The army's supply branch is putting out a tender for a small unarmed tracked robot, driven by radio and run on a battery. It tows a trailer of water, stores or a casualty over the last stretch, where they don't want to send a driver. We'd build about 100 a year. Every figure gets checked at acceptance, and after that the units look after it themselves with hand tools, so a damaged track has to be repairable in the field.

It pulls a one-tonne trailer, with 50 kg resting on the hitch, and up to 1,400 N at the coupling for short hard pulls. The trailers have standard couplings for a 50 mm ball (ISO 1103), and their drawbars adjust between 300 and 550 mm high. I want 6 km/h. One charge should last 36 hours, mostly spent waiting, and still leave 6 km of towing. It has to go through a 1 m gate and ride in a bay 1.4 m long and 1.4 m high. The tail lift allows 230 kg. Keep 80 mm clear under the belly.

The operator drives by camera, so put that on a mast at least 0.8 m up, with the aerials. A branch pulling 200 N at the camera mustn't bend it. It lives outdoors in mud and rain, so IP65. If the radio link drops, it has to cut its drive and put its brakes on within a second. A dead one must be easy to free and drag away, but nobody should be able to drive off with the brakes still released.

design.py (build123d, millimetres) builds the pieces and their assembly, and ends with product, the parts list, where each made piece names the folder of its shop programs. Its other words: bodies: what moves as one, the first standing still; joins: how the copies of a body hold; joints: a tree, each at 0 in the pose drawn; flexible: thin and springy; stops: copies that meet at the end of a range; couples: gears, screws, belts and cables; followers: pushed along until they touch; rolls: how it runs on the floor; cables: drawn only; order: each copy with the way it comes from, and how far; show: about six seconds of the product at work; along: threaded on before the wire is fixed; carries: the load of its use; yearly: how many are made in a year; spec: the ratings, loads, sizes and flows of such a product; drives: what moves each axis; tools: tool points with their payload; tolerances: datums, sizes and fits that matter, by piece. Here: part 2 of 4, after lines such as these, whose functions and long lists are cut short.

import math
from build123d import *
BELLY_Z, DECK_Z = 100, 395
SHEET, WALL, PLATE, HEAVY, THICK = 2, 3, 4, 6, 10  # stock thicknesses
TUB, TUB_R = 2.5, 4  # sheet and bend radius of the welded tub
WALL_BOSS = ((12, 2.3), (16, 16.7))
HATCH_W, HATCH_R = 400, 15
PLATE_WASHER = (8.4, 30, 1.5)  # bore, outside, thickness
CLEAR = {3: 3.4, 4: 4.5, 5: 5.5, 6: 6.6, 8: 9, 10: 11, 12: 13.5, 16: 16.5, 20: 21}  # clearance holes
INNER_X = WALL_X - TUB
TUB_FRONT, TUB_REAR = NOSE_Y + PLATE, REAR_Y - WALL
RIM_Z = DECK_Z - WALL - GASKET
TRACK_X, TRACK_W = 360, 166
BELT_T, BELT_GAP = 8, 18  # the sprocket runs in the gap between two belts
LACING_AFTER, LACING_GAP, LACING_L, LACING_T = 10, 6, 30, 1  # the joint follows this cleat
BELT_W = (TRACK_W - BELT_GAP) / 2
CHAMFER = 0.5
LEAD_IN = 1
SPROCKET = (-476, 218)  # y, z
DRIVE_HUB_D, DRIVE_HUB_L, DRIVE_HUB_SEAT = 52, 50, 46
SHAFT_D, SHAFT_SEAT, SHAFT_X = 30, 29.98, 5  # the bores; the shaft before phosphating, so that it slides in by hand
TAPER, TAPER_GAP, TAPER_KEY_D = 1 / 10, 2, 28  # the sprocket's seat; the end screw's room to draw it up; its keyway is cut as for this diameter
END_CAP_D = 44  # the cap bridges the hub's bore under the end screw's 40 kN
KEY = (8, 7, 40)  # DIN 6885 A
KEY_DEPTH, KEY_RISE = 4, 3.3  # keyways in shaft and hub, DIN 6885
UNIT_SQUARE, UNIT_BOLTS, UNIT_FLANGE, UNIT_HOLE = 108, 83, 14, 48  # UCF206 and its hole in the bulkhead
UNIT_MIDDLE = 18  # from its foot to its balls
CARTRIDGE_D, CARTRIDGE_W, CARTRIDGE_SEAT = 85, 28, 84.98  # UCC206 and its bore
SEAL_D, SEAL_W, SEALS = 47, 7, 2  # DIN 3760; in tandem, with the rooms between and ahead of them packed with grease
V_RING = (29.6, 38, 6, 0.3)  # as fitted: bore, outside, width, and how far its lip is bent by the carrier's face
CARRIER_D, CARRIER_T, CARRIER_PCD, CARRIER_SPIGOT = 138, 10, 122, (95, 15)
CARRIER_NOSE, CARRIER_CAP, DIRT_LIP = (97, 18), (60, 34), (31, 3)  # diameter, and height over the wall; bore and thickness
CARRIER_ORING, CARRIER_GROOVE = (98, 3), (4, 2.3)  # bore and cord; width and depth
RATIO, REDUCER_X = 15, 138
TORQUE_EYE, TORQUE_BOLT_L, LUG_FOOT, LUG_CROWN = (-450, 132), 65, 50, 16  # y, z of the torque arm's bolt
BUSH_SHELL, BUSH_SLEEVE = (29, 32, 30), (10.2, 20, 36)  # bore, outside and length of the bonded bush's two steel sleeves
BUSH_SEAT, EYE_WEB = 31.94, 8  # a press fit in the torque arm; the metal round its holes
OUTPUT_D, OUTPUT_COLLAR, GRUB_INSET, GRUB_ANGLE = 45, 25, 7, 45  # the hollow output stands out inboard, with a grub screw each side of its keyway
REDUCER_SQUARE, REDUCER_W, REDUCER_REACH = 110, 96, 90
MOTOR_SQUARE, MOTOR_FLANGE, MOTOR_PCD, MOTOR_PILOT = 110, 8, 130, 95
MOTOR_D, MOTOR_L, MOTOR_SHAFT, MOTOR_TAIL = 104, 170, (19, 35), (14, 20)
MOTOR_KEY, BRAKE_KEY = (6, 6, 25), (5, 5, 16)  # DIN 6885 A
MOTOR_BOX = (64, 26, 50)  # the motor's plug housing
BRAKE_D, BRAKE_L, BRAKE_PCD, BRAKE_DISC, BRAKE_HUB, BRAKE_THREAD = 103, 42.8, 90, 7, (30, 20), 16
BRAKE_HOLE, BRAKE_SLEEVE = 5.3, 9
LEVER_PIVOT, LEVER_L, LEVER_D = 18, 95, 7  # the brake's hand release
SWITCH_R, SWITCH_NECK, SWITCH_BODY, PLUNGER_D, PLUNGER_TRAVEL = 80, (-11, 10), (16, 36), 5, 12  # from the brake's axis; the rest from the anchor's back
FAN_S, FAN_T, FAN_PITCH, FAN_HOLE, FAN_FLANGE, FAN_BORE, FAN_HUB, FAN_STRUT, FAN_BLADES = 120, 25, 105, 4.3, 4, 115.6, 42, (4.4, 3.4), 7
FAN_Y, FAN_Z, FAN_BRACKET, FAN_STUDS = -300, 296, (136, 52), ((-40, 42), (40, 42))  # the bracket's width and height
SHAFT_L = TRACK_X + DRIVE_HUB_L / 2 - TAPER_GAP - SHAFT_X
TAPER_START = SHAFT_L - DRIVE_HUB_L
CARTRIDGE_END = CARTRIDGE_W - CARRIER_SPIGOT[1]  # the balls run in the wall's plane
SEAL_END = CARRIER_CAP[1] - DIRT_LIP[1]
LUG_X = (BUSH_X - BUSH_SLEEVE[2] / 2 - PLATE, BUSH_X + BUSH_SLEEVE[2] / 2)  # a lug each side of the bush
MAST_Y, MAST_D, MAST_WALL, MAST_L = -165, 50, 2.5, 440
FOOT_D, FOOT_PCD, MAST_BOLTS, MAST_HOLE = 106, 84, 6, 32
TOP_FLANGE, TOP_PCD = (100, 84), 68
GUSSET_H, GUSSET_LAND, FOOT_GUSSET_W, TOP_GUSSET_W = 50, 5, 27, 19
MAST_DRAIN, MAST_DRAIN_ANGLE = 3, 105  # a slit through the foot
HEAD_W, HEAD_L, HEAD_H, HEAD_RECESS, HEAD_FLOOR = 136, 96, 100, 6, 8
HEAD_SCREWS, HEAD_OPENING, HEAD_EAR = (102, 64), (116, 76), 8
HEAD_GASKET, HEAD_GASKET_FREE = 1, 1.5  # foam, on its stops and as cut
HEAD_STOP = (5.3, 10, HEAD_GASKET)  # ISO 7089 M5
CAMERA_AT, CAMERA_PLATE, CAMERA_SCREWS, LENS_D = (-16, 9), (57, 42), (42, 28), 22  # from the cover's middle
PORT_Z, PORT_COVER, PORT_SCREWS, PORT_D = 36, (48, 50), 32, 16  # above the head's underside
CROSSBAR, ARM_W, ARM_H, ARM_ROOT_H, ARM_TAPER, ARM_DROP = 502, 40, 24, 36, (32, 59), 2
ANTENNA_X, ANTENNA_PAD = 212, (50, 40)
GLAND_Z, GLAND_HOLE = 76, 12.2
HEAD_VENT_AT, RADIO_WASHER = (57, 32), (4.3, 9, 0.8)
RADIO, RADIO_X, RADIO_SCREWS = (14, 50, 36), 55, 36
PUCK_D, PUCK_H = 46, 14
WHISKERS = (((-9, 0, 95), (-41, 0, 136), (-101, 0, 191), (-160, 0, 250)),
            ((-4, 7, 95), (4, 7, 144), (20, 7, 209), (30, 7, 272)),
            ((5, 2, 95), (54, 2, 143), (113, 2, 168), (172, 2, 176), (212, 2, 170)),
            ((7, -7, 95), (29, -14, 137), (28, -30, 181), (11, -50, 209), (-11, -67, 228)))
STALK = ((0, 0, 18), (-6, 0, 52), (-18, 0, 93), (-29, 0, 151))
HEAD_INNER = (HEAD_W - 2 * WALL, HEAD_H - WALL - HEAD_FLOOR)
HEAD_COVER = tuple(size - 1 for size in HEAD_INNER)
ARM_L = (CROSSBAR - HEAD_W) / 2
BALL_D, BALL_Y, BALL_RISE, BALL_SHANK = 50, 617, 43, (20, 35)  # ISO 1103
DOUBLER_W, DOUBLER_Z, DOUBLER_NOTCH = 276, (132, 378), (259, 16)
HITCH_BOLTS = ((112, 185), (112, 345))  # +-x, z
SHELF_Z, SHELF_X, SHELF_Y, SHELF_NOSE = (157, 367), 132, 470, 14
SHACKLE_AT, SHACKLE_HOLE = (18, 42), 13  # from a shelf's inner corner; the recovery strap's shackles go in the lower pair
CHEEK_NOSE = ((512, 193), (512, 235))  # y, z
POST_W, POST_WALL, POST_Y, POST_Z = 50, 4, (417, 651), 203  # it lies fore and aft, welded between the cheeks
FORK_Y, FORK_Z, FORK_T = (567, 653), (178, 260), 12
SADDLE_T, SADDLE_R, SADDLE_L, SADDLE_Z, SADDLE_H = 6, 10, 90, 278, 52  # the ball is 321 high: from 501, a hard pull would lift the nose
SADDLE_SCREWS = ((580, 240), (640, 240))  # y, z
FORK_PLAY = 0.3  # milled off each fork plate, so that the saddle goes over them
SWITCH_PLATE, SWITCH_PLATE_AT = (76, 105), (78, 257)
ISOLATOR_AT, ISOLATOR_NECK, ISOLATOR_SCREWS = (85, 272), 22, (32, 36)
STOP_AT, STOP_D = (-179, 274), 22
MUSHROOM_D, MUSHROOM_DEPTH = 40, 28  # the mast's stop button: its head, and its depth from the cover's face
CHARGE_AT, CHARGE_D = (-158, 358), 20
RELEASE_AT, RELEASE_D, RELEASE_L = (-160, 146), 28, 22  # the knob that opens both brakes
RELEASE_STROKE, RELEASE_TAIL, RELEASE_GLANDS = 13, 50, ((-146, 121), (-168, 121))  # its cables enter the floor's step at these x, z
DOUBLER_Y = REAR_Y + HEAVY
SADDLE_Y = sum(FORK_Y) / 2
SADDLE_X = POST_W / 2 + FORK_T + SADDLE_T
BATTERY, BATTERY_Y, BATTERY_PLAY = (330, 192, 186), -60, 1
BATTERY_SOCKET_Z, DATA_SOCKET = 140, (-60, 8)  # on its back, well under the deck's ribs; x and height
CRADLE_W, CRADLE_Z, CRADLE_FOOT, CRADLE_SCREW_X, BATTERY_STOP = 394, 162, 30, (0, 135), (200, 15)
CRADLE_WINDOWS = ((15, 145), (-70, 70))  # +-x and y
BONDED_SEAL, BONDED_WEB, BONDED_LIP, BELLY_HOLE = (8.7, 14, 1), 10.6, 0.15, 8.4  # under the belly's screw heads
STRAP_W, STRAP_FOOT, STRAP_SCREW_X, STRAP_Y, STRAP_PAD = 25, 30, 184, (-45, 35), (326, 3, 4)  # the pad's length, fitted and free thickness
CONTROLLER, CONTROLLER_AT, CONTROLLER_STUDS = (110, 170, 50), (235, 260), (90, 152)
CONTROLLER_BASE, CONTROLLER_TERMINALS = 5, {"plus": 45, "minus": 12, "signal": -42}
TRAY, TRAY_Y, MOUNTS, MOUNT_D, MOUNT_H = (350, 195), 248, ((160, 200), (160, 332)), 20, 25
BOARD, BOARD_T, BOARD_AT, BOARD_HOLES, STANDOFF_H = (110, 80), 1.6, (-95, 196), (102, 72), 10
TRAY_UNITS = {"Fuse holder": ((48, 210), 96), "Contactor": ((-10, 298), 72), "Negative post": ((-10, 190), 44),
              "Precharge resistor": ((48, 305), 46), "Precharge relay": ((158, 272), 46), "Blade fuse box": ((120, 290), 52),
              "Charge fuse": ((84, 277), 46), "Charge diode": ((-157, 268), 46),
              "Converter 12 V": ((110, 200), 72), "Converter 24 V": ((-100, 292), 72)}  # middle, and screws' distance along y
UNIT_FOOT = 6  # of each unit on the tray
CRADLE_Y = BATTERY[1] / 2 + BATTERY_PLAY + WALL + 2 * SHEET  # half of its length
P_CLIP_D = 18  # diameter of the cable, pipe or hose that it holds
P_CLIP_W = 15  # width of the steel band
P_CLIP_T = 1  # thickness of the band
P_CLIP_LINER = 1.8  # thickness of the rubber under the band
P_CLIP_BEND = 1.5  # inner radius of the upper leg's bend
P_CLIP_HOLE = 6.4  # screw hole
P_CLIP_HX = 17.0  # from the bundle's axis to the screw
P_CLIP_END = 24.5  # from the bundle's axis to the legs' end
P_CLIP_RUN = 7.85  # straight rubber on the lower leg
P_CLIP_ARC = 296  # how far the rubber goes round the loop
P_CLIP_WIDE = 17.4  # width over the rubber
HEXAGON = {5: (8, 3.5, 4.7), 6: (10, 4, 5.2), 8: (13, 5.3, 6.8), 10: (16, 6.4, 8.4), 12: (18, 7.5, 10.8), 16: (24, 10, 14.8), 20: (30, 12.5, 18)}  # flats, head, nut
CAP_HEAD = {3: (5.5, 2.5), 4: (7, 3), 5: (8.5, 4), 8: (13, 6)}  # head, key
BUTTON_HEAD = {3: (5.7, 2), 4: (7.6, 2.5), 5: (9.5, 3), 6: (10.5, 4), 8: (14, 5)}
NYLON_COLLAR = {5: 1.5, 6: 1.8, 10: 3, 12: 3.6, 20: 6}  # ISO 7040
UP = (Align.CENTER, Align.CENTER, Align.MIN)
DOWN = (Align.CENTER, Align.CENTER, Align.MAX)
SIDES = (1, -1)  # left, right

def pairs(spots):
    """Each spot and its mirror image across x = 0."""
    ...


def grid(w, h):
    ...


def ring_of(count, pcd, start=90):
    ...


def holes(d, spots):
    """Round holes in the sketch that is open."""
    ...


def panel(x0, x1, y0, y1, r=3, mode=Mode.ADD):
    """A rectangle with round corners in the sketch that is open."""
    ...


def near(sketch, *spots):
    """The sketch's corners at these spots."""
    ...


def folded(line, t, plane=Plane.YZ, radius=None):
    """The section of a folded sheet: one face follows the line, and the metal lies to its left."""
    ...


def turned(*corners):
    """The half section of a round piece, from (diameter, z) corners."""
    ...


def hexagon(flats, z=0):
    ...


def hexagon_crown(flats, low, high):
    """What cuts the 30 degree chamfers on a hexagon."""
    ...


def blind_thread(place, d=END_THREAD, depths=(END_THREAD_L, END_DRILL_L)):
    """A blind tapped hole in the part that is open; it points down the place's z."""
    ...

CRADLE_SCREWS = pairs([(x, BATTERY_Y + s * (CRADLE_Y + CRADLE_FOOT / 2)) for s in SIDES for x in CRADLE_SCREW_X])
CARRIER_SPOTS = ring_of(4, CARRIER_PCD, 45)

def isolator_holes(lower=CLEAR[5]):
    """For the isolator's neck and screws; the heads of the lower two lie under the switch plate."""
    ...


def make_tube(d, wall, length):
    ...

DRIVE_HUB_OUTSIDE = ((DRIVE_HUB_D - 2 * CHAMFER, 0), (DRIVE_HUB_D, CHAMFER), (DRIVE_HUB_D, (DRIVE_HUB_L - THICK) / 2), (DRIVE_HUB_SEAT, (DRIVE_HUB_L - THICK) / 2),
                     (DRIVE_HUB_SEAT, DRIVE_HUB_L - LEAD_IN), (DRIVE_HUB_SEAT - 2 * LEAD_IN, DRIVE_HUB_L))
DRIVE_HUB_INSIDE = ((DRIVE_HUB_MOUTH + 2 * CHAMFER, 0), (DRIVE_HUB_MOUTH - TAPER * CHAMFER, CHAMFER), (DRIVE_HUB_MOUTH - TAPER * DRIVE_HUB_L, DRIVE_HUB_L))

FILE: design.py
def make_sprocket_hub():  # the end screw draws it onto the shaft's taper
    with BuildPart() as hub:
        revolve(turned(*DRIVE_HUB_OUTSIDE, *reversed(DRIVE_HUB_INSIDE)))
        Box(KEY[0], TAPER_KEY_D / 2 + KEY_RISE, DRIVE_HUB_L, align=(Align.CENTER, Align.MIN, Align.MIN), mode=Mode.SUBTRACT)
    return hub.part


def make_sprocket_cap():
    with BuildPart() as cap:
        with BuildSketch():
            Circle(END_CAP_D / 2)
            holes(CLEAR[12], [(0, 0)])
        extrude(amount=THICK)
    return cap.part


SHAFT_TIP = SHAFT_SEAT - TAPER * DRIVE_HUB_L
SHAFT_OUTSIDE = ((SHAFT_D - 3, 0), (SHAFT_SEAT, 4), (SHAFT_SEAT, TAPER_START), (SHAFT_TIP + TAPER * LEAD_IN, SHAFT_L - LEAD_IN), (SHAFT_TIP - 2 * LEAD_IN, SHAFT_L))
KEYWAYS = [(d, x - SHAFT_X - KEY[2] / 2, x - SHAFT_X + KEY[2] / 2) for d, x in ((SHAFT_D, REDUCER_X), (TAPER_KEY_D, TRACK_X - TAPER_GAP))]  # diameter, from, to


def keyway(d, start, end, width, depth):
    """A keyway with round ends along z, on the +y side of the shaft that is open."""
    with BuildSketch(Plane((0, d / 2 - depth, (start + end) / 2), x_dir=(0, 0, 1), z_dir=(0, 1, 0))) as slot:
        SlotOverall(end - start, width)
    extrude(slot.sketch, 2 * depth, mode=Mode.SUBTRACT)


def make_drive_shaft():
    with BuildPart() as shaft:
        revolve(turned((0, 0), *SHAFT_OUTSIDE, (0, SHAFT_L)))
        blind_thread(Pos(0, 0, SHAFT_L))
        for seat in KEYWAYS:
            keyway(*seat, KEY[0], KEY_DEPTH)
    return shaft.part


CARRIER_BACK = ((CARRIER_SPIGOT[0] - 2 * LEAD_IN, -CARRIER_SPIGOT[1]), (CARRIER_SPIGOT[0], LEAD_IN - CARRIER_SPIGOT[1]), (CARRIER_SPIGOT[0], 0), (CARRIER_D, 0))
CARRIER_FRONT = ((CARRIER_CAP[0] - 2 * LEAD_IN, CARRIER_CAP[1]), (CARRIER_CAP[0], CARRIER_CAP[1] - LEAD_IN), (CARRIER_CAP[0], CARRIER_NOSE[1]),
                 (CARRIER_NOSE[0] - 2 * LEAD_IN, CARRIER_NOSE[1]), (CARRIER_NOSE[0], CARRIER_NOSE[1] - LEAD_IN), (CARRIER_NOSE[0], CARRIER_T),
                 (CARRIER_D - 2 * LEAD_IN, CARRIER_T), (CARRIER_D, CARRIER_T - LEAD_IN))
CARRIER_INSIDE = ((CARTRIDGE_D + 2 * LEAD_IN, -CARRIER_SPIGOT[1]), (CARTRIDGE_SEAT, LEAD_IN - CARRIER_SPIGOT[1]), (CARTRIDGE_SEAT, CARTRIDGE_END),
                  (SEAL_D + 2 * LEAD_IN, CARTRIDGE_END), (SEAL_D, CARTRIDGE_END + 3 * LEAD_IN), (SEAL_D, SEAL_END), (DIRT_LIP[0], SEAL_END), (DIRT_LIP[0], CARRIER_CAP[1]))


def make_seal_carrier():  # one bore holds the outer bearing, the seals and a dirt lip, so that all run true; the V-ring runs on its face
    with BuildPart() as carrier:
        revolve(turned(*CARRIER_BACK, *reversed(CARRIER_FRONT), *reversed(CARRIER_INSIDE)))
        with Locations(*CARRIER_SPOTS):
            Hole(CLEAR[8] / 2)
        add(make_tube(sum(CARRIER_ORING) + CARRIER_GROOVE[0], *CARRIER_GROOVE), mode=Mode.SUBTRACT)
    return carrier.part


def arm_outline(bolts, bolt_r, eye, eye_r):
    """A three-cornered plate with round corners, from two bolts side by side to an eye below them."""
    with BuildSketch() as outline:
        corners = [Vector(spot) for spot in (*bolts, eye)]
        radii, edge = (bolt_r, bolt_r, eye_r), []
        for k, (a, b) in enumerate(zip(corners, corners[1:] + corners[:1])):
            ra, rb = radii[k], radii[(k + 1) % 3]
            out = (b - a).normalized().rotate(Axis.Z, -math.degrees(math.acos((ra - rb) / (b - a).length)))
            edge += [a + out * ra, b + out * rb]
        Polygon(*[(p.X, p.Y) for p in edge], align=None)
        for corner, radius in zip(corners, radii):
            with Locations(corner):
                Circle(radius)
    return outline.sketch


TORQUE_BOLTS = [(SPROCKET[0] + s * UNIT_BOLTS / 2, SPROCKET[1] - UNIT_BOLTS / 2) for s in SIDES]


def make_torque_arm():  # the reducer rides on the shaft, and this keeps it from turning
    with BuildPart() as arm:
        with BuildSketch():
            add(arm_outline(TORQUE_BOLTS, CLEAR[10] / 2 + EYE_WEB, TORQUE_EYE, BUSH_SHELL[1] / 2 + EYE_WEB))
            holes(CLEAR[10], TORQUE_BOLTS)
            holes(BUSH_SEAT, [TORQUE_EYE])
        extrude(amount=THICK)
        chamfer(arm.edges().filter_by(GeomType.CIRCLE).filter_by(lambda e: abs(2 * e.radius - BUSH_SEAT) < 0.01).sort_by(Axis.Z)[-1], CHAMFER)
    return arm.part


BRAKE_SPOTS = ring_of(3, BRAKE_PCD, -30)  # the lever points between the first and the last


def make_cable_anchor():  # on the brake's back: the ferrule of the release cable's sheath bears on it, and it holds the lever's switch
    bolts, eye = BRAKE_SPOTS[::2], (0, -LEVER_L)
    with BuildPart() as anchor:
        with BuildSketch():
            add(arm_outline(bolts, 6, eye, 8))
            holes(CLEAR[5], [*bolts, eye])
            holes(GLAND_HOLE, [(0, -SWITCH_R)])
        extrude(amount=WALL)
    return anchor.part


FAN_MIDDLE = REDUCER_X - INNER_X
FAN_SPOTS = grid(FAN_PITCH, FAN_PITCH)


def make_fan_bracket():  # holds a fan over the motor; the air takes its heat to the hull's walls
    width, height = FAN_BRACKET
    with BuildPart() as bracket:
        extrude(folded([(FAN_MIDDLE - width / 2, 0), (0, 0), (0, height)], WALL, Plane.XZ), width / 2, both=True)
        fillet(bracket.edges().filter_by(Axis.Z).group_by(Axis.X)[0], 8)
        with Locations((FAN_MIDDLE, 0)):
            Hole(FAN_BORE / 2)
            with Locations(*FAN_SPOTS):
                Hole(3)
        with Locations(*[Pos(0, y, z) * Rot(0, 90, 0) for y, z in FAN_STUDS]):
            Hole(CLEAR[5] / 2)
    return bracket.part


# ---------------------------------------------------------------- mast and head
def make_mast_tube():
    return make_tube(MAST_D, MAST_WALL, MAST_L)


def make_mast_foot():
    with BuildPart() as foot:
        with BuildSketch():
            Circle(FOOT_D / 2)
            holes(MAST_HOLE, [(0, 0)])
            holes(CLEAR[8], ring_of(MAST_BOLTS, FOOT_PCD))
            Rectangle(FOOT_D, MAST_DRAIN, rotation=MAST_DRAIN_ANGLE, align=(Align.MIN, Align.CENTER), mode=Mode.SUBTRACT)
        extrude(amount=HEAVY)
    return foot.part


def make_mast_flange():
    with BuildPart() as flange:
        with BuildSketch():
            RectangleRounded(*TOP_FLANGE, 6)
            holes(MAST_HOLE, [(0, 0)])
            holes(CLEAR[6], ring_of(MAST_BOLTS, TOP_PCD))
        extrude(amount=HEAVY)
    return flange.part


def make_gusset(width):
    with BuildPart() as gusset:
        with BuildSketch():
            Polygon((PLATE, 0), (width, 0), (width, PLATE), (GUSSET_LAND, GUSSET_H), (0, GUSSET_H), (0, PLATE), align=None)
        extrude(amount=PLATE)
    return gusset.part


def make_foot_gusset():
    return make_gusset(FOOT_GUSSET_W)


def make_top_gusset():
    return make_gusset(TOP_GUSSET_W)


PORT_SPOTS = pairs([(PORT_SCREWS / 2, 0)])


def make_head_hood():
    half = HEAD_W / 2
    with BuildPart() as hood:
        extrude(folded([(half, 0), (half, HEAD_H), (-half, HEAD_H), (-half, 0)], WALL, Plane.XZ), HEAD_L / 2, both=True)
        with BuildSketch(Plane.YZ):
            with Locations((0, GLAND_Z)):
                Circle(GLAND_HOLE / 2)
            with Locations((0, PORT_Z)):
                Circle(PORT_D / 2)  # reaches the radios' buttons
                with Locations(*PORT_SPOTS):
                    Circle(1.5)
        extrude(amount=HEAD_W, both=True, mode=Mode.SUBTRACT)
        Hole(CLEAR[16] / 2)
    return hood.part


RADIO_SPOTS = grid(2 * RADIO_X, RADIO_SCREWS)


def make_head_floor():
    with BuildPart() as floor:
        with BuildSketch():
            Rectangle(HEAD_INNER[0], HEAD_L)
            holes(16, [(0, 0)])  # tapped for a sealed socket
            holes(6, [*ring_of(MAST_BOLTS, TOP_PCD), HEAD_VENT_AT])
            holes(CLEAR[4], RADIO_SPOTS)
        extrude(amount=HEAD_FLOOR)
    return floor.part


def head_rim(size, hole):
    with BuildSketch() as rim:
        RectangleRounded(*size, WALL + CHAMFER)
        Rectangle(*HEAD_OPENING, mode=Mode.SUBTRACT)
        with Locations(*grid(HEAD_SCREWS[0] + 4, HEAD_SCREWS[1] + 4)):
            RectangleRounded(2 * HEAD_EAR + 2, 2 * HEAD_EAR + 2, 5)
        holes(hole, grid(*HEAD_SCREWS))
    return rim.sketch


def make_head_frame():
    with BuildPart() as frame:
        extrude(head_rim(HEAD_INNER, 5), HEAVY)
    return frame.part


def make_head_gasket():
    with BuildPart() as gasket:
        extrude(head_rim(HEAD_COVER, HEAD_STOP[1]), HEAD_GASKET_FREE)
    return gasket.part


def camera_holes():
    holes(LENS_D + 0.5, [(0, 0)])
    holes(CLEAR[4], grid(*CAMERA_SCREWS))


def make_head_cover(camera):
    with BuildPart() as cover:
        with BuildSketch():
            RectangleRounded(*HEAD_COVER, WALL + CHAMFER)
            holes(CLEAR[5], grid(*HEAD_SCREWS))
            if camera:
                with Locations(CAMERA_AT):
                    camera_holes()
            else:
                holes(STOP_D + 0.4, [(0, 0)])
        extrude(amount=SHEET)
    return cover.part


def make_head_front():
    return make_head_cover(True)


def make_head_back():
    return make_head_cover(False)


def make_camera_plate():
    with BuildPart() as plate:
        with BuildSketch():
            RectangleRounded(*CAMERA_PLATE, 4)
            camera_holes()
        extrude(amount=PLATE)
    return plate.part


def make_port_cover():
    with BuildPart() as cover:
        with BuildSketch():
            RectangleRounded(*PORT_COVER, 3)
            holes(CLEAR[3], PORT_SPOTS)
        extrude(amount=SHEET)
    return cover.part


def make_port_gasket():
    with BuildPart() as gasket:
        with BuildSketch():
            RectangleRounded(*PORT_COVER, 3)
            holes(PORT_D, [(0, 0)])
            holes(HEAD_STOP[1], PORT_SPOTS)
        extrude(amount=HEAD_GASKET_FREE)
    return gasket.part


def make_crossbar_arm():
    half = ARM_W / 2
    with BuildPart() as arm:
        extrude(folded([(half, -ARM_ROOT_H), (half, 0), (-half, 0), (-half, -ARM_ROOT_H)], SHEET), ARM_L, dir=(1, 0, 0))
        with BuildSketch(Plane.XZ):
            Polygon((ARM_TAPER[0], -ARM_ROOT_H), (ARM_L, -ARM_ROOT_H), (ARM_L, -ARM_H), (ARM_TAPER[1], -ARM_H), align=None)
        extrude(amount=ARM_W, both=True, mode=Mode.SUBTRACT)
        with Locations((ANTENNA_X - HEAD_W / 2, 0)):
            Hole(CLEAR[16] / 2)
    return arm.part


def make_arm_cap():
    with BuildPart() as cap:
        with BuildSketch():
            RectangleRounded(ARM_W - 2 * SHEET, ARM_H - SHEET, SHEET + CHAMFER)
        extrude(amount=SHEET)
    return cap.part


def make_antenna_pad():
    with BuildPart() as pad:
        with BuildSketch():
            RectangleRounded(*ANTENNA_PAD, 3)
            holes(CLEAR[16], [(0, 0)])
        extrude(amount=WALL)
    return pad.part


# ---------------------------------------------------------------- hitch
def make_hitch_doubler():
    with BuildPart() as doubler:
        with BuildSketch():
            panel(-DOUBLER_W / 2, DOUBLER_W / 2, *DOUBLER_Z, 8)
            holes(2 * DOUBLER_NOTCH[1], [(-DOUBLER_W / 2, DOUBLER_NOTCH[0])])
            holes(CLEAR[12], pairs(HITCH_BOLTS))
            isolator_holes(CLEAR[10])
        extrude(amount=HEAVY)
    return doubler.part


def make_hitch_cheek():
    top = SHELF_Z[1] + HEAVY
    with BuildPart() as cheek:
        with BuildSketch() as outline:
            Polygon((DOUBLER_Y, SHELF_Z[0]), (SHELF_Y, SHELF_Z[0]), *CHEEK_NOSE, (SHELF_Y, top), (DOUBLER_Y, top), align=None)
            fillet(near(outline, *CHEEK_NOSE), 12)
        extrude(amount=PLATE)
    return cheek.part


def make_hitch_shelf():
    width, depth = SHELF_X - POST_W / 2 - PLATE, SHELF_Y - DOUBLER_Y
    with BuildPart() as shelf:
        with BuildSketch() as outline:
            Polygon((0, 0), (width, 0), (width, HEAVY), (SHELF_NOSE, depth), (0, depth), align=None)
            fillet(near(outline, (SHELF_NOSE, depth)), SHELF_NOSE)
            holes(SHACKLE_HOLE, [SHACKLE_AT])
        extrude(amount=HEAVY)
    return shelf.part


def box_section(width, wall):
    with BuildSketch() as section:
        RectangleRounded(width, width, 2 * wall)
        RectangleRounded(width - 2 * wall, width - 2 * wall, wall, mode=Mode.SUBTRACT)
    return section.sketch


def make_hitch_post():
    with BuildPart() as post:
        extrude(box_section(POST_W, POST_WALL), POST_Y[1] - POST_Y[0])
    return post.part


def make_fork_plate():
    with BuildPart() as fork:
        with BuildSketch():
            panel(*FORK_Y, *FORK_Z, 6)
            holes(10, SADDLE_SCREWS)
        extrude(amount=FORK_T - FORK_PLAY)
    return fork.part


def make_ball_saddle():
    with BuildPart() as saddle:
        extrude(folded([(SADDLE_X, -SADDLE_H), (SADDLE_X, 0), (-SADDLE_X, 0), (-SADDLE_X, -SADDLE_H)], SADDLE_T, Plane.XZ, SADDLE_R), SADDLE_L / 2, both=True)
        fillet(saddle.edges().filter_by(Axis.X).group_by(Axis.Z)[0], 8)
        with Locations(*[Pos(0, y - SADDLE_Y, z - SADDLE_Z) * Rot(0, 90, 0) for y, z in SADDLE_SCREWS]):
            Hole(CLEAR[10] / 2)
        with Locations((0, BALL_Y - SADDLE_Y)):
            Hole(CLEAR[20] / 2)
    return saddle.part


def make_switch_plate():
    with BuildPart() as plate:
        with BuildSketch():
            with Locations(SWITCH_PLATE_AT):
                RectangleRounded(*SWITCH_PLATE, 4)
            isolator_holes(None)
        extrude(amount=SHEET)
    return plate.part


# ---------------------------------------------------------------- battery cradle and electrics tray
STRAP_SCREWS = pairs([(STRAP_SCREW_X, y) for y in STRAP_Y])
TRAY_SCREWS = [(x, y + s * apart / 2) for (x, y), apart in TRAY_UNITS.values() for s in SIDES]
BOARD_POSTS = [(BOARD_AT[0] + x, BOARD_AT[1] + y) for x, y in grid(*BOARD_HOLES)]

def make_battery_cradle():  # bridges the second axle
    end, top = CRADLE_Y + CRADLE_FOOT, CRADLE_Z - BELLY_Z - TUB
    line = [(end, SHEET), (CRADLE_Y, SHEET), (CRADLE_Y, top), (-CRADLE_Y, top), (-CRADLE_Y, SHEET), (-end, SHEET)]
    with BuildPart() as cradle:
        extrude(folded(line, SHEET), CRADLE_W / 2, both=True)
        with Locations(*STRAP_SCREWS, *[(x, y - BATTERY_Y) for x, y in CRADLE_SCREWS]):
            Hole(CLEAR[8] / 2)
        with BuildSketch(Plane.XY.offset(top)):
            panel(*CRADLE_WINDOWS[0], *CRADLE_WINDOWS[1], HATCH_R)
            mirror(about=Plane.YZ)
        extrude(amount=-SHEET, mode=Mode.SUBTRACT)
    return cradle.part


def make_battery_stop():
    with BuildPart() as stop:
        with BuildSketch() as outline:
            Rectangle(*BATTERY_STOP, align=(Align.CENTER, Align.MIN))
            fillet(outline.vertices().group_by(Axis.Y)[-1], 5)
        extrude(amount=WALL)
    return stop.part


def make_battery_strap():
    x, top = BATTERY[0] / 2 + 1 + SHEET, BATTERY[2] + STRAP_PAD[1] + SHEET
    with BuildPart() as strap:
        extrude(folded([(x + STRAP_FOOT, SHEET), (x, SHEET), (x, top), (-x, top), (-x, SHEET), (-x - STRAP_FOOT, SHEET)], SHEET, Plane.XZ), STRAP_W / 2, both=True)
        with Locations(*pairs([(STRAP_SCREW_X, 0)])):
            Hole(CLEAR[8] / 2)
    return strap.part


def make_strap_pad():  # foam, squeezed by a quarter
    with BuildPart() as pad:
        with BuildSketch():
            RectangleRounded(STRAP_PAD[0], STRAP_W, 2)
        extrude(amount=STRAP_PAD[2])
    return pad.part


def make_electrics_tray():  # also the converters' heat sink
    with BuildPart() as tray:
        with BuildSketch():
            with Locations((0, TRAY_Y)):
                RectangleRounded(*TRAY, 10)
            holes(CLEAR[6], pairs(MOUNTS))
            holes(4, TRAY_SCREWS)
            holes(3, BOARD_POSTS)
        extrude(amount=HEAVY)
    return tray.part


def make_logic_board():
    with BuildPart() as board:
        with BuildSketch():
            RectangleRounded(*BOARD, 3)
            holes(3.2, grid(*BOARD_HOLES))
        extrude(amount=BOARD_T)
    return board.part


# ---------------------------------------------------------------- bought: fasteners and bearings
def shank(d, length):
    return turned((0, 0), (0, -length), (d * 0.85, -length), (d, d * 0.075 - length), (d, 0))


def make_hex_bolt(d, length):
    flats, head, _ = HEXAGON[d]
    with BuildPart() as bolt:
        extrude(hexagon(flats), head)
        revolve(hexagon_crown(flats, -head, head), mode=Mode.INTERSECT)
        revolve(shank(d, length))
    return bolt.part


def make_cap_screw(d, length):
    head, key = CAP_HEAD[d]
    with BuildPart() as screw:
        revolve(turned((0, 0), (head, 0), (head, d * 0.9), (head - d * 0.2, d), (0, d)))
        revolve(shank(d, length))
        extrude(hexagon(key, d), -d * 0.55, mode=Mode.SUBTRACT)
    return screw.part


def make_button_screw(d, length):
    (head, key), height = BUTTON_HEAD[d], d * 0.55
    with BuildPart() as screw:
        with BuildSketch(Plane.XZ):
            with BuildLine():
                Polyline((key * 0.62, height), (0, height), (0, 0), (head / 2, 0), (head / 2, height * 0.15))
                RadiusArc((head / 2, height * 0.15), (key * 0.62, height), -head * 0.55)
            make_face()
        revolve()
        revolve(shank(d, length))
        extrude(hexagon(key, height), -height * 0.6, mode=Mode.SUBTRACT)
    return screw.part


def make_set_screw(d, length):
    with BuildPart() as screw:
        revolve(shank(d, length))
        extrude(hexagon(d / 2), -d / 2, mode=Mode.SUBTRACT)
    return screw.part


def make_fan_screw():
    d, length, head = 5.5, 13, 10.4
    with BuildPart() as screw:
        revolve(turned((0, -length), (d / 5, -length), (d, 0.8 * d - length), (d, 0), (head, 0), (head, 2.6), (7, 4.6), (0, 4.6)))
        with Locations(*[Pos(0, 0, 4.6) * Rot(0, 0, turn) for turn in (0, 90)]):
            Box(d, 1, 2.5, align=DOWN, mode=Mode.SUBTRACT)
    return screw.part


def make_bush_layer(bore, d, length):
    with BuildPart() as layer:
        Cylinder(d / 2, length)
        Hole(bore / 2)
        chamfer(layer.edges().filter_by(GeomType.CIRCLE).group_by(SortBy.RADIUS)[-1], CHAMFER)
    return layer.part


def make_bonded_seal_lip():
    (bore, _, t), web = BONDED_SEAL, BONDED_WEB - 0.02
    crest = ((3 * bore + web) / 4, (bore + web) / 2)
    with BuildPart() as lip:
        revolve(turned((bore, 0.3 * t), *[(d, -BONDED_LIP) for d in crest], (web, 0), (web, t), *[(d, t + BONDED_LIP) for d in reversed(crest)], (bore, 0.7 * t)))
    return lip.part


def make_rod(d, length):
    with BuildPart() as rod:
        revolve(shank(d, length))
    return rod.part


def make_stud(d, length):
    with BuildPart() as stud:
        Cylinder(d / 2, length, align=UP)
        chamfer(stud.edges().sort_by(Axis.Z)[-1], 0.6)
    return stud.part


def make_nut(d, flats=None, height=None, collar=0):
    """A hexagon nut; collar is the height of a nylon insert."""
    flats, height = flats or HEXAGON[d][0], height or HEXAGON[d][2]
    with BuildPart() as nut:
        extrude(hexagon(flats), height)
        revolve(hexagon_crown(flats, 0, height), mode=Mode.INTERSECT)
        if collar:
            revolve(turned((0, height), (flats * 0.94, height), (flats * 0.8, height + collar), (0, height + collar)))
        Hole(d / 2)
    return nut.part


def make_lock_nut(d):
    return make_nut(d, collar=NYLON_COLLAR[d])


def make_washer(bore, d, t):
    return make_tube(d, (d - bore) / 2, t)


def make_oring(bore, cord):
    with BuildPart() as ring:
        Torus((bore + cord) / 2, cord / 2)
    return ring.part


def make_key(width, height, length):
    with BuildPart() as key:
        with BuildSketch():
            SlotOverall(length, width)
        extrude(amount=height)
    return key.part


def make_flange_bearing_housing():
    with BuildPart() as housing:
        with BuildSketch():
            RectangleRounded(UNIT_SQUARE, UNIT_SQUARE, (UNIT_SQUARE - UNIT_BOLTS) / 2)
            holes(12, grid(UNIT_BOLTS, UNIT_BOLTS))
        extrude(amount=UNIT_FLANGE)
        revolve(turned((0, UNIT_FLANGE), (79, UNIT_FLANGE), (74, 31), (0, 31)))
        with Locations(Pos(0, 0, 23) * Rot(-90, 0, 0)):  # grease nipple
            Cylinder(3.5, 44, align=UP)
            Cylinder(2.2, 48, align=UP)
        revolve(turned((0, 0), (90, 0), (90, 5), (62, 8.5), (39.8, 8.5), (39.8, 27.5), (59, 27.5), (59, 31), (0, 31)), mode=Mode.SUBTRACT)
    return housing.part


def make_cartridge_housing():
    low, high = UNIT_MIDDLE - CARTRIDGE_W / 2, UNIT_MIDDLE + CARTRIDGE_W / 2
    with BuildPart() as housing:
        revolve(turned((62, low), (CARTRIDGE_D, low), (CARTRIDGE_D, high), (62, high), (62, 27.5), (39.8, 27.5), (39.8, 8.5), (62, 8.5)))
        chamfer(housing.edges().filter_by(GeomType.CIRCLE).group_by(SortBy.RADIUS)[-1], 1.5)
    return housing.part


def make_flange_bearing_ring():  # the UC206 insert's inner ring, in the cartridge too
    with BuildPart() as ring:
        revolve(turned((SHAFT_D, 2.1), (39.7, 2.1), (39.7, 40.2), (SHAFT_D, 40.2)))
        chamfer(ring.edges().filter_by(GeomType.CIRCLE), 0.6)
    return ring.part


def make_shaft_seal():
    with BuildPart() as seal:
        revolve(turned((SEAL_D - 1, 0), (SEAL_D, 0.7), (SEAL_D, SEAL_W - 0.7), (SEAL_D - 1, SEAL_W), (42.5, SEAL_W), (42.5, 2), (34.5, 2), (35, 6.5),
                       (33, 6.5), (SHAFT_SEAT, 5), (33, 2), (SHAFT_SEAT, 0.7), (SHAFT_SEAT, 0.3), (33, 0)))
    return seal.part


def make_v_ring():  # turns with the shaft, and throws mud off ahead of the seals
    bore, d, width, bent = V_RING
    with BuildPart() as ring:
        revolve(turned((bore, 1.8), (d - 0.6, -bent), (d, 0.4), (33, 2.4), (d, 2.8), (35, width), (bore, width)))
    return ring.part


def make_belt_lacing():  # two toothed clips on a hinge pin
    with BuildPart() as lacing:
        with BuildSketch(Plane.YZ):
            RectangleRounded(LACING_L, BELT_T + 2 * LACING_T, 0.5)
            with Locations(*pairs([(LACING_GAP / 2 + LACING_L / 2, 0)])):
                Rectangle(LACING_L, BELT_T, mode=Mode.SUBTRACT)
        extrude(amount=BELT_W / 2 - 1, both=True)
        with GridLocations(BELT_W / 6, BELT_T + 2 * LACING_T, 5, 1):
            with Locations((0, 0, BELT_T / 2), (0, 0, -BELT_T / 2)):
                Box(1.5, LACING_L / 2, 4 * LACING_T, mode=Mode.SUBTRACT)
    return lacing.part


# ---------------------------------------------------------------- bought: drives
MOTOR_SPOTS = ring_of(4, MOTOR_PCD, 45)
GRUB_LINES = [Pos(0, 0, GRUB_INSET - OUTPUT_COLLAR - REDUCER_W / 2) * Rot(0, 0, s * GRUB_ANGLE) * Rot(-90, 0, 0) for s in SIDES]  # outward from the axis


def make_reducer_housing():
    """The output shaft lies along z, and the motor's flange faces +y; a planetary stage in the neck turns the bevel pinion."""
    flange = Plane((0, REDUCER_REACH, 0), x_dir=(1, 0, 0), z_dir=(0, 1, 0))
    with BuildPart() as housing:
        with BuildSketch():
            RectangleRounded(REDUCER_SQUARE, REDUCER_SQUARE, 22)
        extrude(amount=REDUCER_W / 2, both=True)
        with Locations(*[(s * REDUCER_SQUARE / 2, 0, z) for s in SIDES for z in range(-24, 25, 12)]):  # cooling ribs
            Box(8, 64, 7, mode=Mode.SUBTRACT)
        with BuildSketch(flange):
            RectangleRounded(MOTOR_SQUARE, MOTOR_SQUARE, 8)
            holes(8, MOTOR_SPOTS)
        extrude(amount=-13)
        with Locations(flange):
            Cylinder(38, REDUCER_REACH / 2, align=DOWN)
            Cylinder(MOTOR_PILOT / 2 + 0.02, 3.5, align=DOWN, mode=Mode.SUBTRACT)
            Cylinder(18.05, REDUCER_REACH / 2 + 5, align=DOWN, mode=Mode.SUBTRACT)
            with Locations((0, 0, -20)):  # seat of the pinion's bearing
                Cylinder(27.55, 13.2, mode=Mode.SUBTRACT)
        Cylinder(48, 60, mode=Mode.SUBTRACT)
        Cylinder(22.55, REDUCER_W, mode=Mode.SUBTRACT)
        with Locations(*[(x, y, -REDUCER_W / 2) for x, y in grid(UNIT_BOLTS, UNIT_BOLTS)]):
            Cylinder(5, 18, align=UP, mode=Mode.SUBTRACT)
    return housing.part


def make_reducer_output():
    d, low, high = OUTPUT_D, -REDUCER_W / 2 - OUTPUT_COLLAR, REDUCER_W / 2 - 1
    with BuildPart() as output:
        revolve(turned((SHAFT_D, low), (d, low), (d, -29.9), (50, -29.9), (50, -24), (d, -24), (d, 9), (52, 9), (92, 11.5), (92, 24), (50, 24),
                       (50, 29.9), (d, 29.9), (d, high), (SHAFT_D, high)))
        Box(KEY[0], SHAFT_D / 2 + KEY_RISE, 2 * REDUCER_W, align=(Align.CENTER, Align.MIN, Align.CENTER), mode=Mode.SUBTRACT)
        with Locations(*GRUB_LINES):
            Cylinder(4, d, align=UP, mode=Mode.SUBTRACT)
    return output.part


def make_reducer_input():
    """The planetary stage and the pinion as one, drawn from the motor's flange."""
    d, length = MOTOR_SHAFT
    with BuildPart() as pinion:
        revolve(turned((d + 0.02, 4), (36, 4), (36, 13.5), (55, 13.5), (55, 26.5), (36, 26.5), (36, 40), (22, 40), (21, 44), (16, 64), (0, 64), (0, length + 1), (d + 0.02, length + 1)))
        Box(MOTOR_KEY[0], d / 2 + 2.8, length, align=(Align.CENTER, Align.MIN, Align.MIN), mode=Mode.SUBTRACT)
    return pinion.part


def make_motor_stator():
    with BuildPart() as stator:
        with BuildSketch():
            RectangleRounded(MOTOR_SQUARE, MOTOR_SQUARE, 8)
            holes(CLEAR[8], MOTOR_SPOTS)
        extrude(amount=-MOTOR_FLANGE)
        Cylinder(MOTOR_PILOT / 2, 3, align=UP)
        Cylinder(MOTOR_D / 2, MOTOR_L, align=DOWN)
        with Locations(*[(0, 0, -z) for z in range(30, 110, 12)]):  # cooling ribs
            add(make_tube(MOTOR_D + 2, 4, 6), mode=Mode.SUBTRACT)
        with Locations((0, MOTOR_D / 2, 10 - MOTOR_L)):
            Box(MOTOR_BOX[0], 2 * MOTOR_BOX[1], MOTOR_BOX[2], align=UP)
        revolve(turned((0, 3), (20.1, 3), (20.1, -29.9), (57, -29.9), (57, -130.1), (20.1, -130.1), (20.1, -MOTOR_L), (0, -MOTOR_L)), mode=Mode.SUBTRACT)
        with Locations(*[(x, y, -MOTOR_L) for x, y in BRAKE_SPOTS]):
            Cylinder(2.5, BRAKE_THREAD, align=UP, mode=Mode.SUBTRACT)
    return stator.part


def make_motor_rotor():
    (d, length), (tail, tail_l) = MOTOR_SHAFT, MOTOR_TAIL
    with BuildPart() as rotor:
        revolve(turned((0, length), (d - 1, length), (d, length - 0.5), (d, 3), (20, 3), (20, -30), (28, -30), (28, -40), (56, -40), (56, -120), (28, -120), (28, -130),
                       (20, -130), (20, -MOTOR_L), (tail, -MOTOR_L), (tail, -MOTOR_L - tail_l), (0, -MOTOR_L - tail_l)))
        keyway(d, 7, 7 + MOTOR_KEY[2], MOTOR_KEY[0], 3.5)
        keyway(tail, -MOTOR_L - 2 - BRAKE_KEY[2], -MOTOR_L - 2, BRAKE_KEY[0], 3)
    return rotor.part


LEVER_PINS = [Pos(s * (BRAKE_D / 2 - 4), 0, LEVER_PIVOT) * Rot(0, 90 * s, 0) for s in SIDES]


def make_brake_body():
    """The coil and its armature plate on three sleeves."""
    bore = BRAKE_HUB[0] + 1
    with BuildPart() as body:
        revolve(turned((bore, BRAKE_DISC), (BRAKE_D - 1, BRAKE_DISC), (BRAKE_D - 1, 2 * BRAKE_DISC), (BRAKE_D, 2 * BRAKE_DISC), (BRAKE_D, BRAKE_L - 1),
                       (BRAKE_D - 2, BRAKE_L), (65, BRAKE_L), (65, BRAKE_L - 1), (bore, BRAKE_L - 1)))
        with Locations(*BRAKE_SPOTS):
            Cylinder(BRAKE_SLEEVE / 2, BRAKE_DISC, align=UP)
            Hole(BRAKE_HOLE / 2)
        with Locations(*LEVER_PINS):
            Cylinder(3.05, 5, align=UP, mode=Mode.SUBTRACT)
    return body.part


def make_brake_lever():
    """The hand release: a stirrup on two pins, and a lever that is drawn away from the motor."""
    inside = BRAKE_D / 2 + 2.5
    with BuildPart() as lever:
        with BuildSketch(Plane.XY.offset(LEVER_PIVOT)):
            Circle(inside + 3)
            Circle(inside, mode=Mode.SUBTRACT)
            with Locations((0, 5)):
                Rectangle(2 * BRAKE_D, BRAKE_D, align=(Align.CENTER, Align.MIN), mode=Mode.SUBTRACT)
        extrude(amount=4, both=True)
        with Locations(*LEVER_PINS):
            Cylinder(3, 8, align=UP)
        with Locations(Pos(0, -inside - 1, LEVER_PIVOT) * Rot(90, 0, 0)):
            Cylinder(LEVER_D / 2, LEVER_L + 4 - inside, align=UP)
    return lever.part


def make_brake_rotor():
    bore, disc, (hub, length) = MOTOR_TAIL[0], BRAKE_PCD - BRAKE_SLEEVE - 2, BRAKE_HUB
    with BuildPart() as rotor:
        revolve(turned((bore, 0), (disc, 0), (disc, BRAKE_DISC), (hub, BRAKE_DISC), (hub, length), (bore, length)))
        Box(BRAKE_KEY[0], bore / 2 + 2.3, length, align=(Align.CENTER, Align.MIN, Align.MIN), mode=Mode.SUBTRACT)
    return rotor.part


def make_lever_switch():
    """Two nuts set it in the cable anchor, so that its plunger just touches the closed brake's lever."""
    (low, high), (d, length), bore = SWITCH_NECK, SWITCH_BODY, PLUNGER_D + 0.1
    floor = low + 2 * PLUNGER_TRAVEL
    with BuildPart() as switch:
        revolve(turned((bore, low), (12, low), (12, high), (d, high), (d, length - 2), (d - 4, length), (0, length), (0, floor), (bore, floor)))
    return switch.part


def make_lever_plunger():
    tip, top = LEVER_PIVOT + LEVER_D / 2 - BRAKE_L - WALL, SWITCH_NECK[0] + PLUNGER_TRAVEL
    with BuildPart() as plunger:
        revolve(turned((0, tip), (PLUNGER_D, tip), (PLUNGER_D, top), (0, top)))
        fillet(plunger.edges().sort_by(Axis.Z)[0], 2)
    return plunger.part


def make_release_sleeve():
    """Its flange lies on the rear plate; both cables leave its tail."""
    with BuildPart() as sleeve:
        revolve(turned((0, -RELEASE_TAIL), (14, -RELEASE_TAIL), (14, -24), (16, -23), (16, 0), (22, 0), (22, 3), (6.1, 3), (6.1, -7), (10.2, -7), (10.2, -45), (0, -45)))
    return sleeve.part


def make_release_knob():
    """Pulled out and given a quarter turn, it locks."""
    collar = -7 - RELEASE_STROKE
    with BuildPart() as knob:
        revolve(turned((0, collar - 4), (10, collar - 4), (10, collar), (6, collar), (6, 3), (20, 3), (20, 8), (RELEASE_D, 11), (RELEASE_D, RELEASE_L - 1),
                       (RELEASE_D - 2, RELEASE_L), (18, RELEASE_L), (16, 12), (0, 12)))
    return knob.part


def make_fan_frame():
    """It blows toward its struts, at z = 0."""
    with BuildPart() as frame:
        with BuildSketch(Plane.XY, Plane.XY.offset(FAN_T - FAN_FLANGE)):
            RectangleRounded(FAN_S, FAN_S, 6.3)
            holes(FAN_HOLE, FAN_SPOTS)
        extrude(amount=FAN_FLANGE)
        Cylinder(FAN_S / 2 - 0.2, FAN_T, align=UP)
        Hole(FAN_BORE / 2)
        Cylinder(FAN_HUB / 2, FAN_STRUT[1], align=UP)
        with Locations(Rot(0, 0, 0), Rot(0, 0, 90)):
            Box(FAN_BORE + 1, *FAN_STRUT, align=UP)
    return frame.part


def make_fan_rotor():
    low, high, tip = FAN_STRUT[1] + 0.4, FAN_T - 0.5, FAN_BORE / 2 - 1.5
    with BuildPart() as rotor:
        with PolarLocations(0, FAN_BLADES):
            with Locations(Pos(FAN_HUB / 2 - 4, 0, (low + high) / 2) * Rot(40, 0, 0)):  # flat blades
                Box(tip, 24, 1.5, align=(Align.MIN, Align.CENTER, Align.CENTER))
        Cylinder(tip, FAN_T, align=UP, mode=Mode.INTERSECT)
        with Locations((0, 0, low)):
            Cylinder(FAN_HUB / 2, high - low, align=UP)
    return rotor.part


# ---------------------------------------------------------------- bought: electrics
def make_battery():
    with BuildPart() as battery:
        Box(*BATTERY, align=UP)
        fillet(battery.edges().filter_by(Axis.Z), 8)
        with Locations(*[(s * 110, -5, BATTERY[2]) for s in SIDES]):  # grips
            Box(70, 30, 20, align=DOWN, mode=Mode.SUBTRACT)
        with Locations((0, BATTERY[1] / 2, BATTERY_SOCKET_Z)):  # power socket
            Box(44, 40, 16, mode=Mode.SUBTRACT)
        with Locations((DATA_SOCKET[0], BATTERY[1] / 2, BATTERY_SOCKET_Z)):  # the management board's CAN socket
            Box(16, 2 * DATA_SOCKET[1], 12)
    return battery.part


def make_battery_plug():
    with BuildPart() as plug:
        Box(44, 16, 20, align=DOWN)
        Box(48, 22, 40, align=UP)
        fillet(plug.edges().group_by(Axis.Z)[-1], 2)
    return plug.part


def make_controller():
    width, length, height = CONTROLLER
    with BuildPart() as controller:
        with BuildSketch():
            RectangleRounded(width, length, 6)
            holes(CLEAR[5], grid(*CONTROLLER_STUDS))
        extrude(amount=CONTROLLER_BASE)
        with BuildSketch():
            RectangleRounded(width, length - 40, 6)
        extrude(amount=height)
        with Locations(*[(x, 0, height) for x in (-44, -34, -24, 24, 34, 44)]):  # cooling ribs
            Box(5, length, 16, mode=Mode.SUBTRACT)
        with Locations(*[(0, CONTROLLER_TERMINALS[pole], height) for pole in ("plus", "minus")]):
            Cylinder(8, 8, align=UP)
        with Locations((0, CONTROLLER_TERMINALS["signal"], height)):
            Box(14, 22, 8, align=UP)
    return controller.part


def tray_foot(name, width):
    """The foot of a unit on the electrics tray, with its two screw holes."""
    apart = TRAY_UNITS[name][1]
    with BuildSketch() as foot:
        RectangleRounded(width, apart + 12, 5)
        holes(CLEAR[4], [(0, s * apart / 2) for s in SIDES])
    return foot.sketch


def make_tray_box(name, width, height):
    with BuildPart() as unit:
        extrude(tray_foot(name, width), UNIT_FOOT)
        with BuildSketch():
            RectangleRounded(width, TRAY_UNITS[name][1] - 14, 3)
        extrude(amount=height)
        chamfer(unit.edges().group_by(Axis.Z)[-1], 1.5)
    return unit.part


def make_converter():
    with BuildPart() as converter:
        add(make_tray_box("Converter 24 V", 74, 32))
        with Locations(*[(x, 0, 32) for x in (-28, -20, -12, 12, 20, 28)]):  # cooling ribs
            Box(4, 80, 12, mode=Mode.SUBTRACT)
    return converter.part


def make_contactor():
    with BuildPart() as contactor:
        extrude(tray_foot("Contactor", 20), UNIT_FOOT)
        Cylinder(28, 62, align=UP)
        fillet(contactor.edges().sort_by(Axis.Z)[-1], 3)
        with Locations(*pairs([(13, 0)])):  # M8 terminals
            Cylinder(7, 68, align=UP)
            Cylinder(4, 80, align=UP)
        Box(3, 44, 78, align=UP)
    return contactor.part


def make_negative_post():
    with BuildPart() as post:
        extrude(tray_foot("Negative post", 30), UNIT_FOOT)
        revolve(turned((0, 0), (28, 0), (22, 56), (8, 56), (8, 76), (0, 76)))
    return post.part


def make_rubber_mount():
    with BuildPart() as mount:
        Cylinder(MOUNT_D / 2, MOUNT_H, align=UP)
        with Locations((0, 0, 0), (0, 0, MOUNT_H)):
            Cylinder(3, 22, mode=Mode.SUBTRACT)
    return mount.part


def make_standoff():
    with BuildPart() as standoff:
        extrude(hexagon(5.5), STANDOFF_H)
        Cylinder(1.5, 6, align=DOWN)
        with Locations((0, 0, STANDOFF_H)):
            Hole(1.5, 6)
    return standoff.part


def make_isolator():
    """Its flange lies on the inside of the rear wall, and its neck points out along z."""
    with BuildPart() as isolator:
        with BuildSketch():
            RectangleRounded(52, 52, 8)
            holes(5, grid(*ISOLATOR_SCREWS))
        extrude(amount=-8)
        with Locations((0, 0, -8)):
            Cylinder(20, 38, align=DOWN)
        with Locations(*[(s * 11, 0, -46) for s in SIDES]):  # M8 terminals
            Cylinder(4, 18, align=DOWN)
        Cylinder(ISOLATOR_NECK / 2, 22, align=UP)
        with Locations((0, 0, 22)):
            Hole(6, 14)
    return isolator.part


def make_isolator_key():
    with BuildPart() as key:
        with BuildSketch(Plane.XY.offset(24)):
            Polygon((-7, 8), (-4, -52), (4, -52), (7, 8), align=None)
        extrude(amount=10)
        fillet(key.edges().filter_by(Axis.Z), 3)
        with Locations((0, 0, 8)):
            Cylinder(6, 16, align=UP)
    return key.part


def make_stop_button():
    with BuildPart() as button:
        revolve(turned((0, -30), (18, -30), (18, -16), (STOP_D, -16), (STOP_D, 0), (25, 0), (25, 1.5), (22, 3), (16, 3), (16, 14), (13, 16), (0, 16)))
        with Locations((-5.5, 0, -30), (5.5, 0, -30)):
            Box(2.8, 0.8, 7, align=DOWN)
    return button.part


def make_mast_stop():
    """Its mushroom head faces aft from the mast's head, in reach from both sides."""
    with BuildPart() as button:
        revolve(turned((0, -MUSHROOM_DEPTH), (20, -MUSHROOM_DEPTH), (20, -16), (STOP_D, -16), (STOP_D, 0), (30, 0), (30, 3), (STOP_D, 3), (STOP_D, 12),
                       (MUSHROOM_D, 12), (MUSHROOM_D, 18), (32, 25), (0, 25)))
    return button.part


def make_charge_socket():
    with BuildPart() as socket:
        revolve(turned((0, -24), (14, -24), (14, -16), (CHARGE_D, -16), (CHARGE_D, 0), (25, 0), (25, 3), (20, 3), (20, 24), (15, 24), (15, 20), (0, 20)))
        with Locations(*[(s * 3.5, 0, 20) for s in SIDES]):  # the contacts lie deep in these holes
            Hole(1.3, 12)
    return socket.part


def make_charge_cap():
    with BuildPart() as cap:
        revolve(turned((CHARGE_D, 14), (23, 14), (23, 25), (21, 26), (0, 26), (0, 24), (CHARGE_D, 24)))
    return cap.part


def make_p_clip_band():
    r, b = P_CLIP_D / 2 + P_CLIP_LINER + P_CLIP_T / 2, P_CLIP_BEND + P_CLIP_T / 2  # to the middle of the band: the loop, the upper leg's bend
    zl, zu = r + P_CLIP_T / 2, 1.5 * P_CLIP_T + 0.2
    fall = math.asin((zl - zu - b) / (r + b))
    xb = (r + b) * math.cos(fall)
    deg = math.degrees(fall)
    with BuildPart() as band:
        with BuildLine(Plane.XZ) as path:
            Line((P_CLIP_END, P_CLIP_T / 2), (0, P_CLIP_T / 2))
            CenterArc((0, zl), r, -90, -270 - deg)
            CenterArc((xb, zu + b), b, 180 - deg, 90 + deg)
            Line((xb, zu), (P_CLIP_END, zu))
        with BuildSketch(Plane(origin=(P_CLIP_END, 0, P_CLIP_T / 2), x_dir=(0, 1, 0), z_dir=(-1, 0, 0))):
            Rectangle(P_CLIP_W, P_CLIP_T)
        sweep(path=path.line)
        with Locations((P_CLIP_HX, 0)):
            Cylinder(P_CLIP_HOLE / 2, 10, mode=Mode.SUBTRACT)
        fillet(band.edges().filter_by(Axis.Z).group_by(Axis.X)[-1], 0.4 * P_CLIP_W)  # the legs' rounded ends
    return band.part


def make_p_clip_liner():
    r = P_CLIP_D / 2 + P_CLIP_LINER  # the band's inside
    zl = r + P_CLIP_T
    with BuildPart() as liner:
        with BuildSketch(Plane.YZ) as channel:  # a channel that grips the band's edges
            with Locations((0, (P_CLIP_T + P_CLIP_LINER - 0.8) / 2)):
                Rectangle(P_CLIP_WIDE, P_CLIP_T + P_CLIP_LINER + 0.8)
            with Locations((0, P_CLIP_T / 2)):
                Rectangle(P_CLIP_W + 0.1, P_CLIP_T + 0.1, mode=Mode.SUBTRACT)
            with Locations((0, -0.5)):
                Rectangle(P_CLIP_W - 4, 1.2, mode=Mode.SUBTRACT)
        extrude(amount=P_CLIP_RUN)
        revolve(channel.sketch, axis=Axis((0, 0, zl), (0, 1, 0)), revolution_arc=P_CLIP_ARC)
        split(bisect_by=Plane.XY)  # the screw presses the lips flat on the face below
    return liner.part


def make_vent():
    with BuildPart() as vent:
        extrude(hexagon(17), 4)
        revolve(turned((0, -10), (12, -10), (12, 0), (16, 0), (16, 8), (14, 9), (0, 9)))
        with Locations((0, 0, -10)):
            Cylinder(3, 14, align=UP, mode=Mode.SUBTRACT)
    return vent.part


def make_head_vent():
    with BuildPart() as vent:
        extrude(hexagon(10), 3)
        revolve(turned((0, -7), (6, -7), (6, 0), (9.5, 0), (9.5, 5), (8.5, 5.5), (0, 5.5)))
        with Locations((0, 0, -7)):
            Cylinder(1.5, 10, align=UP, mode=Mode.SUBTRACT)
    return vent.part


def make_mast_socket():
    with BuildPart() as socket:
        extrude(hexagon(20), 4)
        Cylinder(8, 15, align=DOWN)
        with Locations((0, 0, 4)):
            Hole(6, 9)
    return socket.part


def make_mast_plug():
    with BuildPart() as plug:
        revolve(turned((0, -8), (12, -8), (12, 0), (15, 0), (15, 12), (13, 14), (13, 30), (8, 42), (0, 42)))
    return plug.part


def make_radio():
    with BuildPart() as radio:
        Box(*RADIO, align=UP)
        fillet(radio.edges().filter_by(Axis.Y), 1.5)
        with Locations((0, 0, RADIO[2])):  # SMA socket
            Cylinder(3.2, 8, align=UP)
        with Locations(*[(0, s * RADIO_SCREWS / 2) for s in SIDES]):
            Cylinder(2, 10, align=UP, mode=Mode.SUBTRACT)
    return radio.part


def make_gland():
    with BuildPart() as gland:
        extrude(hexagon(15), 3.5)
        revolve(turned((0, -8), (12, -8), (12, 5.5), (16.7, 5.5), (16.7, 16), (15.9, 17), (12, 22), (0, 22)))
        Hole(3.25)
    return gland.part


# ---------------------------------------------------------------- bought: camera, antennas and ball
def make_camera():
    """Its flange lies behind the head's front, and it looks along z."""
    with BuildPart() as camera:
        with BuildSketch():
            RectangleRounded(CAMERA_SCREWS[0] + 8, CAMERA_SCREWS[1] + 8, 4)
            holes(4, grid(*CAMERA_SCREWS))
        extrude(amount=-6)
        Box(26, 26, 22, align=DOWN)
        revolve(turned((0, 0), (LENS_D, 0), (LENS_D, 11), (LENS_D - 2, 12), (15, 12), (13, 9), (0, 9)))
    return camera.part


def make_camera_lens():
    with BuildPart() as lens:
        with Locations((0, 0, 2)):
            Sphere(9.5)
        with Locations((0, 0, 9)):
            Cylinder(6.4, 5, align=UP, mode=Mode.INTERSECT)
    return lens.part


def wire(d, points):
    """A round wire through the points, added to the part that is open."""
    path = Edge.make_spline([Vector(p) for p in points])
    with BuildSketch(Plane(path @ 0, z_dir=path % 0)) as section:
        Circle(d / 2)
    sweep(section.sketch, path)


def antenna_stud():
    Cylinder(8, 13, align=DOWN)  # M16 x 1.5, round a 50 ohm socket


def make_control_antenna():
    with BuildPart() as antenna:
        revolve(turned((0, 0), (35, 0), (35, 24), (30, 26), (30, 43), (45, 43), (47, 45), (47, 69), (130, 69), (130, 73), (30, 73), (30, 95), (26, 98), (0, 98)))
        extrude(hexagon(34, 27), 15)
        antenna_stud()
        for whisker in WHISKERS:
            wire(2, whisker)
    return antenna.part


def make_video_antenna():
    with BuildPart() as antenna:
        revolve(turned((0, 0), (36, 0), (36, 19), (34, 20), (0, 20)))
        antenna_stud()
        wire(4.5, STALK)
    return antenna.part


def make_antenna_cap():
    with BuildPart() as cap:
        Cylinder(10.5, 17, align=UP)
        fillet(cap.edges().filter_by(GeomType.CIRCLE), 3)
    return cap.part


def make_satellite_puck():
    with BuildPart() as puck:
        Cylinder(PUCK_D / 2, PUCK_H, align=UP)
        fillet(puck.edges().sort_by(Axis.Z)[-1], 4)
        antenna_stud()
    return puck.part


def make_tow_ball():
    d, length = BALL_SHANK
    with BuildPart() as ball:
        with Locations((0, 0, BALL_RISE)):
            Sphere(BALL_D / 2)
        split(bisect_by=Plane.XY.offset(BALL_RISE + 23.5), keep=Keep.BOTTOM)
        revolve(turned((0, 0), (42, 0), (42, 4), (32, 6), (28, 10), (28, BALL_RISE), (0, BALL_RISE)))
        with Locations(*pairs([(23, 0)])):  # spanner flats
            Box(10, 42, 8, align=UP, mode=Mode.SUBTRACT)
        revolve(shank(d, length))
    return ball.part


# ---------------------------------------------------------------- where the copies stand
PLACES = {}
FLIP = Rot(180, 0, 0)


def copies(piece, places):
    """Notes further copies of a piece, and gives their names."""
    known = PLACES.setdefault(piece, {})
    names = [f"{piece}-{len(known) + k + 1}" for k in range(len(places))]
    known.update(zip(names, places))
    return names


def one(piece, place=Location()):
    return copies(piece, [place])[0]


def placed(piece, shape):
    return [place * shape for place in PLACES[piece].values()]


def outward(s, x, y, z):
    return Pos(s * x, y, z) * Rot(0, 90 * s, 0)


def inward(s, x, y, z):
    return Pos(s * x, y, z) * Rot(0, -90 * s, 0)


def fore(x, y, z):
    return Pos(x, y, z) * Rot(90, 0, 0)


def aft(x, y, z):
    return fore(x, y, z) * Rot(0, 180, 0)


def upright(s, x, t):
    """For a plate drawn in (y, z), from x outward on that side."""
    return Plane.YZ.offset(x if s > 0 else -x - t).location


def on(base, spots, z=0, turn=Location()):
    return [base * Pos(x, y, z) * turn for x, y in spots]


def key_seat(d, depth, z):
    return Plane((0, d / 2 - depth, z), x_dir=(0, 0, 1), z_dir=(0, 1, 0)).location


def plate_screws(length, faces):
    """A wide washer and a short or long cap screw at each of these places."""
    return copies("Plate washer", faces), copies(f"{length} plate screw, thread lock", [face * Pos(0, 0, PLATE_WASHER[2]) for face in faces])


def wall_bosses(faces):
    """Blind nuts whose shoulders lie at these places, with their mouths along z."""
    return copies("Wall boss", [face * Pos(0, 0, WALL_BOSS[0][1]) for face in faces])


# ---------------------------------------------------------------- words for the order of assembly
JOINS = []
BACK, LIFT = (0, 230, 0), (0, 0, 320)  # out from under the glacis, and up through a hatch


def join(how, base, *others):
    JOINS.extend([other, base, how] for other in others)


def put(names, *moves):
    """One step; the moves lead from the place outward."""
    step = {"put": [names] if isinstance(names, str) else list(names)}
    moves = [Vector(move) for move in moves]
    if len(moves) == 1:
        step.update({"from": list(moves[0].normalized()), "travel": moves[0].length})
    elif moves:
        step["path"] = [list(move) for move in moves]
    return [step]


def axis_of(name):
    return Plane(PLACES[name.rpartition("-")[0]][name]).z_dir


def along(names, travel, *moves):
    """Steps for copies that come in along their own z, as screws and nuts do."""
    ways = {}
    for name in [names] if isinstance(names, str) else names:
        ways.setdefault(tuple(round(c, 6) for c in axis_of(name)), []).append(name)
    return [step for way, same in ways.items() for step in put(same, Vector(way) * travel, *moves)]


def aside(name, *steps):
    """A group that is built on the bench."""
    return [{"group": name, "steps": sum(steps, [])}]


# ---------------------------------------------------------------- the tub
# MIG fillet welds, unbroken round every seam and boss of its skin; every screw into its dry space ends in a blind hole or has a seal.
floor, nose_shell = one("Floor"), one("Nose shell")
rear_wall = one("Rear wall", fore(0, TUB_REAR, 0))
deck_frame = one("Deck frame", Pos(0, 0, RIM_Z - TUB))
tub_sides = copies("Tub side", [upright(s, INNER_X, TUB) for s in SIDES])
bulkhead = one("Drive bulkhead", upright(1, -PLATE / 2, PLATE))
torque_lugs = copies("Torque lug", [upright(s, x, PLATE) for x in LUG_X for s in SIDES])
